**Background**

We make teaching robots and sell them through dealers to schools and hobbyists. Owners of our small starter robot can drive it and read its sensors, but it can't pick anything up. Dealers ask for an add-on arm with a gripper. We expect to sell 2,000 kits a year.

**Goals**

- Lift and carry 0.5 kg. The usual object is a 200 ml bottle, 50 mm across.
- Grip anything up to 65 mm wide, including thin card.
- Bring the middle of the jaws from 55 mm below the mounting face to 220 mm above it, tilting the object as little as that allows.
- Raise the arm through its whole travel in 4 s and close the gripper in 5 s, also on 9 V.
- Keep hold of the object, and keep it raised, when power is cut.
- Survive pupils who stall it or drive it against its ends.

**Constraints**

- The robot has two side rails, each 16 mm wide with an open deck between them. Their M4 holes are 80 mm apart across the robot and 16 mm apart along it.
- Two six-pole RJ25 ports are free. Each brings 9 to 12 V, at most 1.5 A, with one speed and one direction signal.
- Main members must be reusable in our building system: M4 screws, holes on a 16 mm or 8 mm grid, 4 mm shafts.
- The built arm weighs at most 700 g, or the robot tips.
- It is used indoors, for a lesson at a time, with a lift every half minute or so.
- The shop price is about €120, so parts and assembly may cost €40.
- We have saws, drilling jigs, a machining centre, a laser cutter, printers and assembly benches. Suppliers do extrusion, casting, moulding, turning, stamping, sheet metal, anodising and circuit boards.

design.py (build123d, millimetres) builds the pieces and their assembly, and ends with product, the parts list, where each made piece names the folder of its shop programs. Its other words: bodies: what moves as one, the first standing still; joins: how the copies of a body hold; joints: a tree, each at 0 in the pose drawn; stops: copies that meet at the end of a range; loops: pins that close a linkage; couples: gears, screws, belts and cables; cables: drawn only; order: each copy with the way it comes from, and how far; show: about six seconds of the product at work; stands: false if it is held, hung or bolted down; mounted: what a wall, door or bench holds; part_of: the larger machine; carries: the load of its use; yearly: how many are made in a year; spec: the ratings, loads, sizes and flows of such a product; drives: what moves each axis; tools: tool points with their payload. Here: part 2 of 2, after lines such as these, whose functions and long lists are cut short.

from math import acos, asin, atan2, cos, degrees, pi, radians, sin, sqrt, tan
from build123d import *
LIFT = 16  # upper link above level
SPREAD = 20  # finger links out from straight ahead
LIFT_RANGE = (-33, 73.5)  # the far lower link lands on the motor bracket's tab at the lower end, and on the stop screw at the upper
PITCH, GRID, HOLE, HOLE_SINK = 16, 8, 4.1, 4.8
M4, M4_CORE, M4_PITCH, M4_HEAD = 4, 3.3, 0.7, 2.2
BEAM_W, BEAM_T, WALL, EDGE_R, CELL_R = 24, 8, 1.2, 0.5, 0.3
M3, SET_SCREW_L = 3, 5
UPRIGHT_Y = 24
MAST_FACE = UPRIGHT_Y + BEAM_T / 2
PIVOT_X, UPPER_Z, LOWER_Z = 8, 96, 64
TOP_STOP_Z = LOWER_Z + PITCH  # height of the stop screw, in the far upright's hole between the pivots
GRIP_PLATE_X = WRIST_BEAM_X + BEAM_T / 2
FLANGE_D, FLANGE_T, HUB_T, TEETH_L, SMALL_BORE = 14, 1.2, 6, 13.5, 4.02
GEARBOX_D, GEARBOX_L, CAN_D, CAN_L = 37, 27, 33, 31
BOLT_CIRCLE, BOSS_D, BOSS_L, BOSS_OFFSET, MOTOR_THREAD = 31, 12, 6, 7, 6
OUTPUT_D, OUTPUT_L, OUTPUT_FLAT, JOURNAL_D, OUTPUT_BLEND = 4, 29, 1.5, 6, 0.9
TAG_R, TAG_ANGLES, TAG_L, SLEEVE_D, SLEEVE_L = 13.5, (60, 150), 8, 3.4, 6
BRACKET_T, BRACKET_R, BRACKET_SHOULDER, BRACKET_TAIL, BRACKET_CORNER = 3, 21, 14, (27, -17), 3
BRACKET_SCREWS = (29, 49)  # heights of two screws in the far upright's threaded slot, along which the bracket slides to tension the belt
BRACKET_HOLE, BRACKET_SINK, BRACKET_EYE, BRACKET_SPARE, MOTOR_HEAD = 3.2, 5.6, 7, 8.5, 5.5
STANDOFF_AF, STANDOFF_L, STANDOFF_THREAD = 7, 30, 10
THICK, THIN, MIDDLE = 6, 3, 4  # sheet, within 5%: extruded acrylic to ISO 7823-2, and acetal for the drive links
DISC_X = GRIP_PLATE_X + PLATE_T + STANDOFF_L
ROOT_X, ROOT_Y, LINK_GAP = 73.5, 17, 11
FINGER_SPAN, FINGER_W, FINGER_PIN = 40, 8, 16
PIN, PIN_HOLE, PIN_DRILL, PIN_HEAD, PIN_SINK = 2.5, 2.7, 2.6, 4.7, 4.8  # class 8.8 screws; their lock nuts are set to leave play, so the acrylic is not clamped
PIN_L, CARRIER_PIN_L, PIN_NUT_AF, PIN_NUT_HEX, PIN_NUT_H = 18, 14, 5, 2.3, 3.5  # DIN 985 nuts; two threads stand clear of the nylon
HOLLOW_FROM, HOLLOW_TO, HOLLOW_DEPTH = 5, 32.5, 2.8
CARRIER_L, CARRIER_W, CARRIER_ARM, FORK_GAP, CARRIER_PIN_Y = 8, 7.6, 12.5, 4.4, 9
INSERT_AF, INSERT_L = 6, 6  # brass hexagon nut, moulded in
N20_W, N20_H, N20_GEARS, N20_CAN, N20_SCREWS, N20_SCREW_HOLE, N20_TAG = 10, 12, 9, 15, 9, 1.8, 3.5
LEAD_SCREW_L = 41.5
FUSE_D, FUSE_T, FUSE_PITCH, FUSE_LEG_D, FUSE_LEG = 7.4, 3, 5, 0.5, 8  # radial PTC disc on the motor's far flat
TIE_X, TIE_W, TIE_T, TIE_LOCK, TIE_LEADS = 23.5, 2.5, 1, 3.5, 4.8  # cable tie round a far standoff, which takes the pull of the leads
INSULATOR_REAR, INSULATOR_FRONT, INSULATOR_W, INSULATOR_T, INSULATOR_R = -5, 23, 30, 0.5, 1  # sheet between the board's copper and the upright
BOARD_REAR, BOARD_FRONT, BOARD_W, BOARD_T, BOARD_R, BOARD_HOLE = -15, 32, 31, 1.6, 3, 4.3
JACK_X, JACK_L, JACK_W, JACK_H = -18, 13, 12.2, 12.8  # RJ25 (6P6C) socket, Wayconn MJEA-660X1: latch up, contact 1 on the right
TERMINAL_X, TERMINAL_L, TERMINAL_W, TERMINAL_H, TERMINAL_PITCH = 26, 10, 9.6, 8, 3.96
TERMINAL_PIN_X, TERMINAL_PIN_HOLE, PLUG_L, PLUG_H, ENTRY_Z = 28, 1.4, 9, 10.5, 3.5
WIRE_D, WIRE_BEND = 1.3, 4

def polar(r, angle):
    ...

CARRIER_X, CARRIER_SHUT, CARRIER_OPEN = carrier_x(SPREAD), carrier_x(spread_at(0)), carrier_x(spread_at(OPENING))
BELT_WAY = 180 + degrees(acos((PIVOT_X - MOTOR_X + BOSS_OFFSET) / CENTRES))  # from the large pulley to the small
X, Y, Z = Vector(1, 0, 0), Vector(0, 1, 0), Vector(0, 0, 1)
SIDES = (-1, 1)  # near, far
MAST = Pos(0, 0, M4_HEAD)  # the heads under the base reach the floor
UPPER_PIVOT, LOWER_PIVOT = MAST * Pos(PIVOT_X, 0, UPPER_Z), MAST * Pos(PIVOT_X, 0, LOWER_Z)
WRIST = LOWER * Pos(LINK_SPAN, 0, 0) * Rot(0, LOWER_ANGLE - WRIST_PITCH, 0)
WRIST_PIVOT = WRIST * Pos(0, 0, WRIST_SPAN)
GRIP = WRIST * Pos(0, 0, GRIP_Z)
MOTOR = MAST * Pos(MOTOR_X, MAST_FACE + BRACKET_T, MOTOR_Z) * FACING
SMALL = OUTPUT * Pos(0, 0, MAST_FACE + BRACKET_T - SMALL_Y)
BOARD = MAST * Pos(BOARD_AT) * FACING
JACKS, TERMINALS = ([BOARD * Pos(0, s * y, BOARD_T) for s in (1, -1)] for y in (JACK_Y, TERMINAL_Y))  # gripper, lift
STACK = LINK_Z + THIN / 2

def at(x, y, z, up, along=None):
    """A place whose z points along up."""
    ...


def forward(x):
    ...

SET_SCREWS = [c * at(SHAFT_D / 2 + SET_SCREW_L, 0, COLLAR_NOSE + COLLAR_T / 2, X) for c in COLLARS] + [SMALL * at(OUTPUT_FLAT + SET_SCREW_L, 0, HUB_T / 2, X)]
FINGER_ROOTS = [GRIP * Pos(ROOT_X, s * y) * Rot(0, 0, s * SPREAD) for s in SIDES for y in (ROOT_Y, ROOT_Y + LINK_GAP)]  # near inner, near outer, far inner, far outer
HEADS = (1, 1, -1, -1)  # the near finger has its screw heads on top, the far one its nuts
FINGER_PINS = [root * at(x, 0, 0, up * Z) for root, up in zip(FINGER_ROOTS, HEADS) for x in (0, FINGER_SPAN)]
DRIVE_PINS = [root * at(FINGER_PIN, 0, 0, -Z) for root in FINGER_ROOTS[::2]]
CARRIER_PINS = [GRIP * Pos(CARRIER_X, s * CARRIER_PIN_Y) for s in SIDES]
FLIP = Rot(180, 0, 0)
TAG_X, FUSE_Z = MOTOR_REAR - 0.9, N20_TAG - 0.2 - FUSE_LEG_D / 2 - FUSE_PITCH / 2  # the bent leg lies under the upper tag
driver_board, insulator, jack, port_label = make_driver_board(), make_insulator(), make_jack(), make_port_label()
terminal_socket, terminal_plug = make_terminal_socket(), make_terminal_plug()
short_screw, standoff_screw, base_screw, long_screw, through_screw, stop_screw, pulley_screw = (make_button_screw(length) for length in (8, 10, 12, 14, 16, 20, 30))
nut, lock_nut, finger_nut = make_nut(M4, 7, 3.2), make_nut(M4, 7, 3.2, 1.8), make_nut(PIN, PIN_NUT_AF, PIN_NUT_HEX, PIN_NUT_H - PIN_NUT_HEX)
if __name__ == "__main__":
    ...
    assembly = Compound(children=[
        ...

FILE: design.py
        *[pin * FLIP * Pos(0, 0, STACK) * finger_nut for pin in FINGER_PINS + DRIVE_PINS],  # Finger nut
        *[pin * FLIP * Pos(0, 0, CARRIER_W / 2) * finger_nut for pin in CARRIER_PINS],  # Finger nut
        BOARD * driver_board,  # Driver board-1
        *[place * jack for place in JACKS],  # Jack
        *[place * Pos(JACK_X + JACK_L / 2, 0, JACK_H) * port_label for place in JACKS],  # Port label
        *[place * terminal_socket for place in TERMINALS],  # Terminal socket
        *[place * terminal_plug for place in TERMINALS],  # Terminal plug
        *[BOARD * Pos(0, s * GRID, BOARD_T) * through_screw for s in SIDES],  # Through screw
        BOARD * Pos(0, 0, -INSULATOR_T) * insulator,  # Insulator-1
        *[BOARD * Pos(0, s * GRID, -INSULATOR_T - BEAM_T) * FLIP * nut for s in SIDES],  # Nut
        *[MAST * at(0, MAST_FACE + BRACKET_T, z, Y) * short_screw for z in BRACKET_SCREWS],  # Short screw
        MAST * at(PIVOT_X, UPRIGHT_Y - BEAM_T / 2, TOP_STOP_Z, -Y) * stop_screw,  # Stop screw-1
        MAST * at(PIVOT_X, MAST_FACE, TOP_STOP_Z, Y) * nut,  # Nut-5
    ])


# ---------------------------------------------------------------- product
def point(frame, x=0, y=0, z=0):
    return [round(v, 3) for v in (frame * Pos(x, y, z)).position]


def way(frame, vector):
    return [round(v, 6) for v in (frame * Pos(vector)).position - frame.position]


def copies(name, *numbers):
    return [f"{name}-{n}" for n in numbers]


def put(names, frame=MAST, toward=None, travel=25):
    names = [names] if isinstance(names, str) else names
    return {"put": names} if toward is None else {"put": names, "from": way(frame, toward), "travel": travel}


def made(folder, material, finish):
    return {"folder": folder, "material": material, "finish": finish}


def thread(d, pitch, start, end, male=False):
    return {"male": male, "d": d, "pitch": pitch, "from": list(start), "to": list(end)}


def hinge(name, on, moves, frame, axis, **more):
    return {"name": name, "type": "hinge", "on": on, "moves": moves, "at": point(frame), "axis": way(frame, axis), **more}


def finger_bodies(k, side):
    """k: 0 for the near finger, 1 for the far one."""
    return {
        f"{side} inner links": copies("Finger link", 4 * k + 1, 4 * k + 2) + copies("Finger screw", 4 * k + 1, 4 * k + 2) + copies("Finger nut", 4 * k + 1, 4 * k + 2, 9 + k) + copies("Drive screw", k + 1),
        f"{side} outer links": copies("Finger link", 4 * k + 3, 4 * k + 4) + copies("Finger screw", 4 * k + 3, 4 * k + 4) + copies("Finger nut", 4 * k + 3, 4 * k + 4),
        f"{side} fingertip": copies("Fingertip", k + 1) + copies("Pad", k + 1),
        f"{side} drive link": copies("Drive link", k + 1),
    }


def finger_joints(k, side):
    inner, outer = FINGER_ROOTS[2 * k: 2 * k + 2]
    return [
        hinge(f"{side} inner root", "wrist", f"{side} inner links", inner, Z),
        hinge(f"{side} outer root", "wrist", f"{side} outer links", outer, Z),
        hinge(f"{side} knuckle", f"{side} inner links", f"{side} fingertip", inner * Pos(FINGER_SPAN, 0), Z),
        hinge(f"{side} fork", "carrier", f"{side} drive link", CARRIER_PINS[k], Z),
    ]


def finger_loops(k, side):
    inner, outer = FINGER_ROOTS[2 * k: 2 * k + 2]
    return [
        {"between": [f"{side} outer links", f"{side} fingertip"], "at": point(outer, FINGER_SPAN), "axis": way(GRIP, Z)},
        {"between": [f"{side} drive link", f"{side} inner links"], "at": point(inner, FINGER_PIN), "axis": way(GRIP, Z)},
    ]


def finger_steps(k):
    up = HEADS[2 * k]
    head_side, nut_side = ((1, 3), (2, 4))[::up]
    return [
        put(copies("Drive link", k + 1), GRIP, X),
        put(copies("Carrier screw", k + 1), GRIP, Z), put(copies("Finger nut", 11 + k), GRIP, -Z),
        put(copies("Finger link", *(4 * k + n for n in head_side)), GRIP, up * Z),
        put(copies("Finger screw", 4 * k + 1, 4 * k + 2, 4 * k + 3, 4 * k + 4), GRIP, up * Z),
        put(copies("Fingertip", k + 1), GRIP, -up * Z),
        put(copies("Pad", k + 1), GRIP, up * Y, 15),
        put(copies("Finger link", *(4 * k + n for n in nut_side)), GRIP, -up * Z),
        put(copies("Finger nut", 4 * k + 1, 4 * k + 2, 4 * k + 3, 4 * k + 4), GRIP, -up * Z),
        put(copies("Drive screw", k + 1), GRIP, -Z), put(copies("Finger nut", 9 + k), GRIP, Z),
    ]


def set_screw_steps(*numbers):
    return [put(copies("Set screw", n), SET_SCREWS[n - 1], Z, 10) for n in numbers]


def each_side(near, far, frame=MAST, sign=1):
    return [put(near, frame, -sign * Y), put(far, frame, sign * Y)]


def lead(body, frame, place, heading):
    return [body, point(frame, *place), way(frame, Vector(heading).normalized())]


def coil(bodies, start, end, radius, turns, phase):
    """Quarter turns of a loose coil; they are shared out over the bodies from start to end."""
    axis = Vector(end) - Vector(start)
    frame, steps = MAST * Location(Plane(start, x_dir=Z.cross(axis), z_dir=axis)), round(4 * turns)
    return [lead(bodies[k * len(bodies) // (steps + 1)], frame, polar(radius, phase + 90 * k) + Z * (axis.length * k / steps),
                 polar(2 * pi * radius * turns, phase + 90 * k + 90) + Z * axis.length) for k in range(steps + 1)]


def entry(channel, pole):
    face = TERMINAL_X + TERMINAL_L + PLUG_L
    return [lead("mast", TERMINALS[channel], (face + x, pole * TERMINAL_PITCH / 2, ENTRY_Z), X) for x in (-4, 0)]


def grip_lead(pole, finish):
    """From the upper terminal it turns inward at once, out of the near link's way; then in a coil under the lower links, round the gripper plate and under the tie to the motor."""
    shift, y = Vector(2.5, 1.5, 0.5) * (1 - pole), GRID + TIE_LEADS
    top = GRID - pole * WIRE_D / 2
    end_y, end_z = ((N20_W + FUSE_T + FUSE_LEG_D) / 2, FUSE_Z - FUSE_PITCH / 2) if pole > 0 else (0.75, -N20_TAG)
    turn = TAG_X + WIRE_BEND
    return {"d": WIRE_D, "finish": finish, "through": [
        *entry(0, pole),
        lead("mast", TERMINALS[0], (TERMINAL_X + TERMINAL_L + PLUG_L + WIRE_BEND, pole * TERMINAL_PITCH / 2 - 0.5, ENTRY_Z - WIRE_BEND), (0.1, -0.1, -1)),
        *coil(["mast", *["lower links"] * 5], Vector(50, -21, 37) + shift, Vector(162, 25, 59) + shift, 6, 6.25, 270),
        lead("wrist", GRIP, (8, 22 - pole, top - 12), (0.1, -0.5, 1)),
        lead("wrist", GRIP, (GRIP_PLATE_X - 1, y, top), X),
        lead("wrist", GRIP, (turn, y, top), X),
        lead("wrist", GRIP, (turn + (top - end_z) / 2, y, (top + end_z) / 2), -Z),
        lead("wrist", GRIP, (turn, y, end_z), -X),
        lead("wrist", GRIP, (TAG_X, y - WIRE_BEND, end_z), -Y),
        lead("wrist", GRIP, (TAG_X, end_y, end_z), -Y),
    ]}


def lift_lead(pole):
    """From the lower terminal, in a coil past the mast, under the stop tab and along the motor's underside to its tag."""
    rear, shift = -GEARBOX_L - CAN_L - TAG_L, Vector(0, 0, 0.9 * pole)
    tag = polar(TAG_R, TAG_ANGLES[pole < 0])
    return {"d": WIRE_D, "finish": "white plastic", "through": [
        *entry(1, pole),
        lead("mast", MAST, (44 - 2 * pole, -27, 18 + 2 * pole), (0, 1, 0.2)),
        *coil(["mast"], Vector(35, -15, 26) + shift, Vector(22, 18, 32) + shift, 4.5, 2.75, 270 + 20 * pole),
        lead("mast", MAST, (19 + pole, 30, 25), (-0.3, 1, -0.2)),
        lead("mast", MOTOR, (19 + pole, -16, -30), (-0.3, 0, -1)),
        lead("mast", MOTOR, (14 + pole, -14, rear + 2), (-0.3, 0.3, -1)),
        lead("mast", MOTOR, (tag.X / 2 + 6, tag.Y / 2 - 5, rear - 9), (tag.X - 14, tag.Y + 14, 0)),
        lead("mast", MOTOR, (tag.X, tag.Y, rear), Z),
    ]}


BLUE, BLACK, ORANGE, STEEL = "#14a0dc anodised", "#121212 plastic", "#ffa04a plastic", "zinc steel"
PROFILE, SHEET, BAR = "aluminium 6063-T6", "aluminium 5052-H32", "aluminium 6061-T6"
LIFT_MOTOR = "DC gear motor 37 mm, 12 V 50 rpm 0.45 N m"
GRIP_MOTOR = "DC gear motor N20, 100:1, 12 V 330 rpm, stall 0.13 N m at 0.75 A, with M4 lead screw"
BEARING = "flanged ball bearing MF84ZZ 4 x 8 x 3"
BONDED_WASHER = "bonded sealing washer M4, steel 8 x 0.8 with NBR 70 Shore A"
TERMINAL = "plug-in terminal block, 2 poles, 3.96 mm, 300 V 10 A"
FINGERS = ((0, "near"), (1, "far"))
SHUT, OPEN = round(CARRIER_SHUT - CARRIER_X, 3), round(CARRIER_OPEN - CARRIER_X, 3)
TIP_X = ROOT_X + FINGER_SPAN * cos(radians(SPREAD)) + (HOLLOW_FROM + HOLLOW_TO) / 2

product = {
    "name": "Robot arm add-on kit",
    "yearly": 2000,
    "pieces": {
        "Mast beam": made("mast_beam", PROFILE, BLUE),
        "Wrist beam": made("wrist_beam", PROFILE, BLUE),
        "Cross beam": made("cross_beam", PROFILE, BLUE),
        "Link": made("link", PROFILE, BLUE),
        "Plate": made("plate", BAR, BLUE),
        "Motor bracket": made("motor_bracket", SHEET, BLUE),
        "Large pulley": made("large_pulley", PROFILE, BLUE),
        "Shaft": made("shaft", "stainless steel 303", "stainless steel"),
        "Collar": made("collar", BAR, "aluminium"),
        "Ring": made("ring", "PA6", "#f2f2ee plastic"),
        "Round plate": made("round_plate", "acrylic", BLACK),
        "Palm": made("palm", "acrylic", BLACK),
        "Finger link": made("finger_link", "acrylic", BLACK),
        "Fingertip": made("fingertip", "acrylic", BLACK),
        "Drive link": made("drive_link", "acetal (POM)", BLACK),
        "Carrier": made("carrier", "PA6", BLACK),
        "Driver board": made("driver_board", "FR4", "black solder mask"),
        "Insulator": made("insulator", "PET", "black plastic"),
        "Port label": made("port_label", "PET", "#f0502d plastic"),
        "Lift motor": {"bought": LIFT_MOTOR, "finish": "zinc steel", "material": "steel", "grams": 184,
                       "threads": [thread(M3, 0.5, polar(BOLT_CIRCLE / 2, a), polar(BOLT_CIRCLE / 2, a) - Z * MOTOR_THREAD) for a in range(30, 360, 60)]},
        "Lift output": {"bought": LIFT_MOTOR, "finish": "stainless steel", "material": "steel", "grams": 6},
        "Small pulley": {"bought": "timing pulley MXL, 18 teeth, for 12.7 mm belt, 4 mm bore, with hub and flange", "finish": "aluminium", "material": "aluminium", "grams": 5,
                         "threads": [thread(M3, 0.5, (FLANGE_D / 2, 0, HUB_T / 2), (OUTPUT_FLAT, 0, HUB_T / 2))]},
        "Belt": {"bought": "timing belt 98 MXL 050, 123 teeth", "finish": "#2b2a2c rubber", "material": "rubber CR", "grams": 4},
        "Bearing outer ring": {"bought": BEARING, "finish": "stainless steel", "material": "steel", "grams": 0.5},
        "Bearing inner ring": {"bought": BEARING, "finish": "stainless steel", "material": "steel", "grams": 0.2},
        "Grip motor": {"bought": GRIP_MOTOR, "finish": "zinc steel", "material": "steel", "grams": 6},
        "Grip gearbox": {"bought": GRIP_MOTOR, "finish": "brass", "material": "brass", "grams": 4,
                         "threads": [thread(1.6, 0.35, (0, s * N20_SCREWS / 2, 0), (0, s * N20_SCREWS / 2, -2.5)) for s in SIDES]},
        "Grip screw": {"bought": GRIP_MOTOR, "finish": "stainless steel", "material": "steel", "grams": 3.5,
                       "threads": [thread(M4, M4_PITCH, (0, 0, THICK), (0, 0, LEAD_SCREW_L), male=True)]},
        "Standoff": {"bought": "nylon hexagon standoff M4 x 30, tapped at both ends", "finish": "#eeecd8 plastic", "material": "PA6", "grams": 1.1,
                     "threads": [thread(M4, M4_PITCH, (0, 0, s * STANDOFF_L / 2), (0, 0, s * (STANDOFF_L / 2 - STANDOFF_THREAD))) for s in SIDES]},
        "Fuse": {"bought": "resettable PTC fuse RXEF010, radial, 60 V 0.1 A hold, 0.2 A trip", "finish": "#b89a3a plastic", "material": "polymer", "grams": 0.3},
        "Cable tie": {"bought": "nylon cable tie 2.5 x 100, trimmed", "finish": "#eeecd8 plastic", "material": "PA6", "grams": 0.1},
        "Stop washer": {"bought": BONDED_WASHER, "finish": STEEL, "material": "steel", "grams": 0.3},
        "Buffer": {"bought": BONDED_WASHER, "finish": "black rubber", "material": "rubber NBR", "grams": 0.05},
        "Pad": {"bought": "self-adhesive rubber strip 6 x 1, 18 mm long", "finish": "black rubber", "material": "rubber CR", "grams": 0.15},
        "Jack": {"bought": "RJ25 6P6C modular jack MJEA-660X1, right angle, 125 V 1.5 A", "finish": "#26262a plastic", "material": "PBT", "grams": 2},
        "Terminal socket": {"bought": TERMINAL, "finish": ORANGE, "material": "PA6", "grams": 1},
        "Terminal plug": {"bought": TERMINAL, "finish": ORANGE, "material": "PA6", "grams": 2.5},
        "Short screw": {"bought": "ISO7380 M4x8", "finish": "blackened steel"},
        "Through screw": {"bought": "ISO7380 M4x16", "finish": "blackened steel"},
        "Base screw": {"bought": "ISO7380 M4x12", "finish": "blackened steel"},
        "Long screw": {"bought": "ISO7380 M4x14", "finish": "blackened steel"},
        "Pulley screw": {"bought": "ISO7380 M4x30", "finish": "blackened steel"},
        "Stop screw": {"bought": "ISO7380 M4x20", "finish": "blackened steel"},
        "Standoff screw": {"bought": "ISO7380 M4x10", "finish": "blackened steel"},
        "Disc screw": {"bought": "ISO7380 M4x14", "finish": STEEL},
        "Motor screw": {"bought": "countersunk cross-recess screw ISO 7046 M3 x 8", "finish": STEEL, "material": "steel", "grams": 0.5,
                        "threads": [thread(M3, 0.5, (0, 0, (M3 - MOTOR_HEAD) / 2), (0, 0, -8), male=True)]},
        "Set screw": {"bought": "ISO4026 M3x5", "finish": "blackened steel"},
        "Finger screw": {"bought": "countersunk cross-recess screw ISO 7046 M2.5 x 18", "finish": STEEL, "material": "steel", "grams": 0.65,
                         "threads": [thread(PIN, 0.45, (0, 0, (PIN - PIN_HEAD) / 2), (0, 0, -PIN_L), male=True)]},
        "Drive screw": {"bought": "ISO7045 M2.5x18", "finish": STEEL},
        "Carrier screw": {"bought": "ISO7045 M2.5x14", "finish": STEEL},
        "Gearbox screw": {"bought": "ISO7045 M1.6x8", "finish": STEEL},
        "Nut": {"bought": "ISO4032 M4", "finish": STEEL},
        "Lock nut": {"bought": "ISO10511 M4", "finish": STEEL},
        "Finger nut": {"bought": "nylon-insert lock nut DIN 985 M2.5", "finish": STEEL, "material": "steel", "grams": 0.35, "threads": [thread(PIN, 0.45, (0, 0, 0), (0, 0, PIN_NUT_H))]},
        "Carrier nut": {"bought": "brass hexagon spacer nut M4 x 6, 6 across flats", "finish": "brass", "material": "brass", "grams": 1,
                        "threads": [thread(M4, M4_PITCH, (0, 0, CARRIER_L / 2), (0, 0, CARRIER_L / 2 - INSERT_L))]},
    },
    "bodies": {
        "mast": copies("Mast beam", 1, 2, 3),
        "upper link": ["Link-1", "Large pulley-1", "Bearing outer ring-1", "Pulley screw-1", "Nut-1"],
        "lower links": ["Link-2", "Link-3", "Cross beam-1", *copies("Long screw", 4, 5, 6, 7)],
        "wrist": ["Wrist beam-1", "Shaft-3", "Nut-2", "Round plate-1", "Grip motor-1", "Grip gearbox-1", "Fuse-1", "Cable tie-1", *copies("Plate", 1, 2, 3), *copies("Collar", 7, 8), *copies("Set screw", 7, 8),
                  *copies("Short screw", 1, 2, 3, 4), *copies("Standoff screw", 1, 2, 3, 4), "Long screw-8", *copies("Through screw", 1, 2), *copies("Lock nut", 1, 2), *copies("Standoff", 1, 2, 3, 4),
                  *copies("Disc screw", 1, 2, 3, 4), *copies("Gearbox screw", 1, 2), *copies("Palm", 1, 2)],
        "lift rotor": ["Lift output-1", "Small pulley-1", "Set screw-9"],
        "grip rotor": ["Grip screw-1", "Stop washer-1", "Buffer-1", "Lock nut-3"],
        "carrier": ["Carrier-1", "Carrier nut-1", *copies("Carrier screw", 1, 2), *copies("Finger nut", 11, 12)],
        **finger_bodies(*FINGERS[0]),
        **finger_bodies(*FINGERS[1]),
    },
    "joins": [
        ["Bearing outer ring-1", "Large pulley-1", "press"],
        ["Carrier-1", "Carrier nut-1", "overmould"],
        ["Stop washer-1", "Buffer-1", "glue"],  # bonded by their maker
        ["Buffer-1", "Grip screw-1", "press"],
        *[[f"Palm-{n}", "Round plate-1", "glue"] for n in (1, 2)],
        *[[f"Pad-{n}", f"Fingertip-{n}", "glue"] for n in (1, 2)],
        ["Cable tie-1", "Standoff-2", "tie"],
        ["Fuse-1", "Grip motor-1", "glue"],  # with heat-conducting epoxy, so that it follows the can's temperature
        ["Fuse-1", "Grip motor-1", "solder"],
        *[[f"{part}-{n}", "Driver board-1", "solder"] for part in ("Jack", "Terminal socket") for n in (1, 2)],
        *[[f"Port label-{n}", f"Jack-{n}", "glue"] for n in (1, 2)],  # self-adhesive
    ],
    "joints": [
        hinge("lift", "mast", "upper link", UPPER_PIVOT, -Y, range=[a - LIFT for a in LIFT_RANGE]),
        hinge("lower pivot", "mast", "lower links", LOWER_PIVOT, -Y),
        hinge("wrist", "upper link", "wrist", WRIST_PIVOT, -Y),
        hinge("lift motor", "mast", "lift rotor", SMALL, Z),
        {"name": "grip", "type": "slide", "on": "wrist", "moves": "carrier", "at": point(GRIP, CARRIER_X), "axis": way(GRIP, X), "range": [SHUT, OPEN]},
        hinge("grip motor", "wrist", "grip rotor", forward(DISC_X), Z),
        *finger_joints(*FINGERS[0]),
        *finger_joints(*FINGERS[1]),
    ],
    "loops": [{"between": ["lower links", "wrist"], "at": point(WRIST), "axis": list(Y)}, *finger_loops(*FINGERS[0]), *finger_loops(*FINGERS[1])],
    "couples": [
        {"follows": "lift motor", "drive": "lift", "between": ["Small pulley-1", "Large pulley-1"], "belt": "Belt-1"},
        {"follows": "grip motor", "drive": "grip", "ratio": -360 / M4_PITCH, "between": ["Grip screw-1", "Carrier nut-1"]},
    ],
    "stops": [
        {"joint": "lift", "at": LIFT_RANGE[0] - LIFT, "between": ["Link-3", "Motor bracket-1"]},
        {"joint": "lift", "at": LIFT_RANGE[1] - LIFT, "between": ["Link-3", "Stop screw-1"]},
        {"joint": "grip", "at": SHUT, "between": ["Fingertip-1", "Fingertip-2"]},
        {"joint": "grip", "at": OPEN, "between": ["Carrier-1", "Stop washer-1"]},
    ],
    "drives": [
        # 0.45 N m rated and 0.85 at the 1.2 A that the driver gives for long, through 5:1 at 95%; 50 rpm unloaded.
        # A stall draws 2 A until the fuse trips, and the lift then has about 6.7 N m.
        {"joint": "lift", "by": ["Lift motor-1", "Lift output-1"], "rated": 2.1, "peak": 4, "speed": 60},
        # 0.02 N m rated, and 0.1 stalled behind fuses and bridge at 12 V, through the greased M4 x 0.7 and its thrust face at 23%; 330 rpm, 2.7 s a stroke.
        # It grips by stalling, and the screw holds without current. Less pivot friction, a finger presses with 15 N up to 30 mm and 21 N on a 200 ml bottle (50 mm).
        # At a friction of 0.3 the jaws hold 9 N and more at 12 V, and 6.5 N on the host's six cells (9 V), against the payload's 4.9.
        {"joint": "grip", "by": ["Grip motor-1", "Grip screw-1"], "rated": 40, "peak": 200, "speed": 3.85},
    ],
    "tools": [{"on": "Round plate-1", "at": point(GRIP, TIP_X), "payload_kg": 0.5}],  # midway between the fingertips
    # VM: 9 to 12 V from the host through jacks J1 and J2 (1.5 A each), which also bring PWM and direction, and the board's PTC fuse F1 (0.75 A hold, 1.5 A trip). Cells and the switch that cuts both drives are the host's.
    # +5V: under 10 mA from the board's regulator U2, for the logic; the lamps run on VM and on the motor outputs.
    # Gripper motor, 0.1 A running and 0.18 A at rated thrust: bridge B of U1 (1.2 A, 3.2 A peak), terminal J3, black and white leads, with the PTC fuse in the black one.
    # The can cools that fuse, so that it holds about 0.2 A and trips at 0.4 A, twice its ratings in still air. A stall (0.6 A at 12 V, 0.45 A at 9 V) trips it.
    # Lift motor, 0.4 A with the payload, 0.6 A at rated load; a stall (2 A) trips F1: bridge A of U1, terminal J4, two white leads. There are no brakes, encoders or sensors.
    "cables": [grip_lead(1, "black plastic"), grip_lead(-1, "#d4d6e2 plastic"), lift_lead(1), lift_lead(-1)],
    # The lower shaft goes in before what turns on it, which is threaded on from its ends; the upper one is passed through its pulley and link.
    "order": [
        put("Mast beam-1"),
        put("Mast beam-3", MAST, Z),
        put(copies("Long screw", 2, 3), MAST, -Z),
        put("Stop screw-1", MAST, -Y),
        put("Nut-5", MAST, Y),
        {"group": "upper arm", "steps": [
            put("Large pulley-1"), put(["Bearing outer ring-1", "Bearing inner ring-1"], MAST, Y), put("Link-1", MAST, -Y),
            put("Pulley screw-1", MAST, Y, 35), put("Nut-1", MAST, -Y), put("Shaft-1", MAST, -Y, 60),
            put("Collar-1", MAST, -Y, 45), put("Collar-2", MAST, Y, 45), *set_screw_steps(1, 2), put("Belt-1", MAST, Y, 50)]},
        put("@upper arm", MAST, -Y, 40),
        put("Mast beam-2", MAST, -Y, 35),
        put(["Base screw-1", "Long screw-1"], MAST, -Z),
        *each_side("Collar-3", "Collar-4"),
        *set_screw_steps(3, 4),
        {"group": "lift drive", "steps": [
            put(["Lift motor-1", "Lift output-1"]), put("Motor bracket-1", MAST, -Y, 35), put(copies("Motor screw", 1, 2), MAST, -Y),
            put("Small pulley-1", MAST, -Y), *set_screw_steps(9)]},
        {"put": ["@lift drive"], "path": [way(MOTOR, polar(-10, BELT_WAY)), way(MAST, 50 * Y)]},
        put(copies("Short screw", 5, 6), MAST, Y),
        put("Shaft-2", MAST, -Y, 90),
        *each_side("Ring-1", "Ring-3"),
        *each_side("Ring-2", "Ring-4"),
        {"group": "lower arm", "steps": [put("Cross beam-1"), put("Link-3", MAST, Y), put(copies("Long screw", 6, 7), MAST, Y)]},
        put("@lower arm", MAST, Y, 80),
        put("Link-2", MAST, -Y),
        put(copies("Long screw", 4, 5), MAST, -Y),
        *each_side("Collar-5", "Collar-6"),
        *set_screw_steps(5, 6),
        {"group": "carrier", "steps": [put("Carrier nut-1"), put("Carrier-1", GRIP, -X)]},
        {"group": "gripper", "steps": [
            put(["Grip motor-1", "Grip gearbox-1", "Grip screw-1"]), put("Fuse-1", GRIP, Y), put("Round plate-1", GRIP, X, 50), put(copies("Gearbox screw", 1, 2), GRIP, X),
            *each_side("Palm-1", "Palm-2", GRIP),
            put(copies("Standoff", 1, 2, 3, 4), GRIP, -X, 40), put(copies("Disc screw", 1, 2, 3, 4), GRIP, X, 40), put("Cable tie-1", GRIP, -X),
            put("@carrier", GRIP, X, 35), put(["Stop washer-1", "Buffer-1"], GRIP, X), put("Lock nut-3", GRIP, X), *finger_steps(0), *finger_steps(1)]},
        {"group": "wrist", "steps": [
            put("Wrist beam-1"), put("Plate-2", MAST, Y), put(copies("Short screw", 3, 4), MAST, Y),
            put("Plate-3", GRIP, X), put("Long screw-8", GRIP, X), put("Nut-2", GRIP, -X),
            put("@gripper", GRIP, X), put(copies("Standoff screw", 1, 2, 3, 4), GRIP, -X)]},
        put("Shaft-3", MAST, -Y, 60),
        *each_side("Collar-7", "Collar-8"),
        put("@wrist", MAST, Y, 95),
        put("Through screw-2", MAST, Y),
        put("Lock nut-2", MAST, -Y),
        put("Plate-1", MAST, -Y),
        put([*copies("Short screw", 1, 2), "Through screw-1"], MAST, -Y),
        put("Lock nut-1", MAST, Y),
        *set_screw_steps(7, 8),
        {"group": "driver", "steps": [
            put("Driver board-1"), put(copies("Jack", 1, 2), MAST, -Y), put(copies("Port label", 1, 2), MAST, -Y),
            put(["Terminal socket-1", "Terminal plug-1"], MAST, -Y), put(["Terminal socket-2", "Terminal plug-2"], MAST, -Y),
            put(copies("Through screw", 3, 4), MAST, -Y), put("Insulator-1", MAST, Y)]},
        put("@driver", MAST, -Y, 35),
        put(copies("Nut", 3, 4), MAST, Y, 10),
    ],
    "show": [
        {"move": {"lift": -30, "grip": OPEN}, "seconds": 1.5},
        {"move": {"grip": 0}, "seconds": 1.5},
        {"move": {"lift": 38}, "seconds": 1.2},
        {"move": {"lift": -30}, "seconds": 1.2},
        {"move": {"grip": OPEN}, "seconds": 1.5},
        {"move": {"lift": 0, "grip": 0}, "seconds": 1.5},
    ],
    "stands": False,
    "mounted": ["Mast beam-1"],
    "part_of": "tracked starter robot",
    "carries": [{"on": copies("Fingertip", 1, 2), "newtons": 4.9}],
    "spec": {"grams": 658, "volts": 12, "mates": [["Mast beam-1", "holes 16"]]},
}
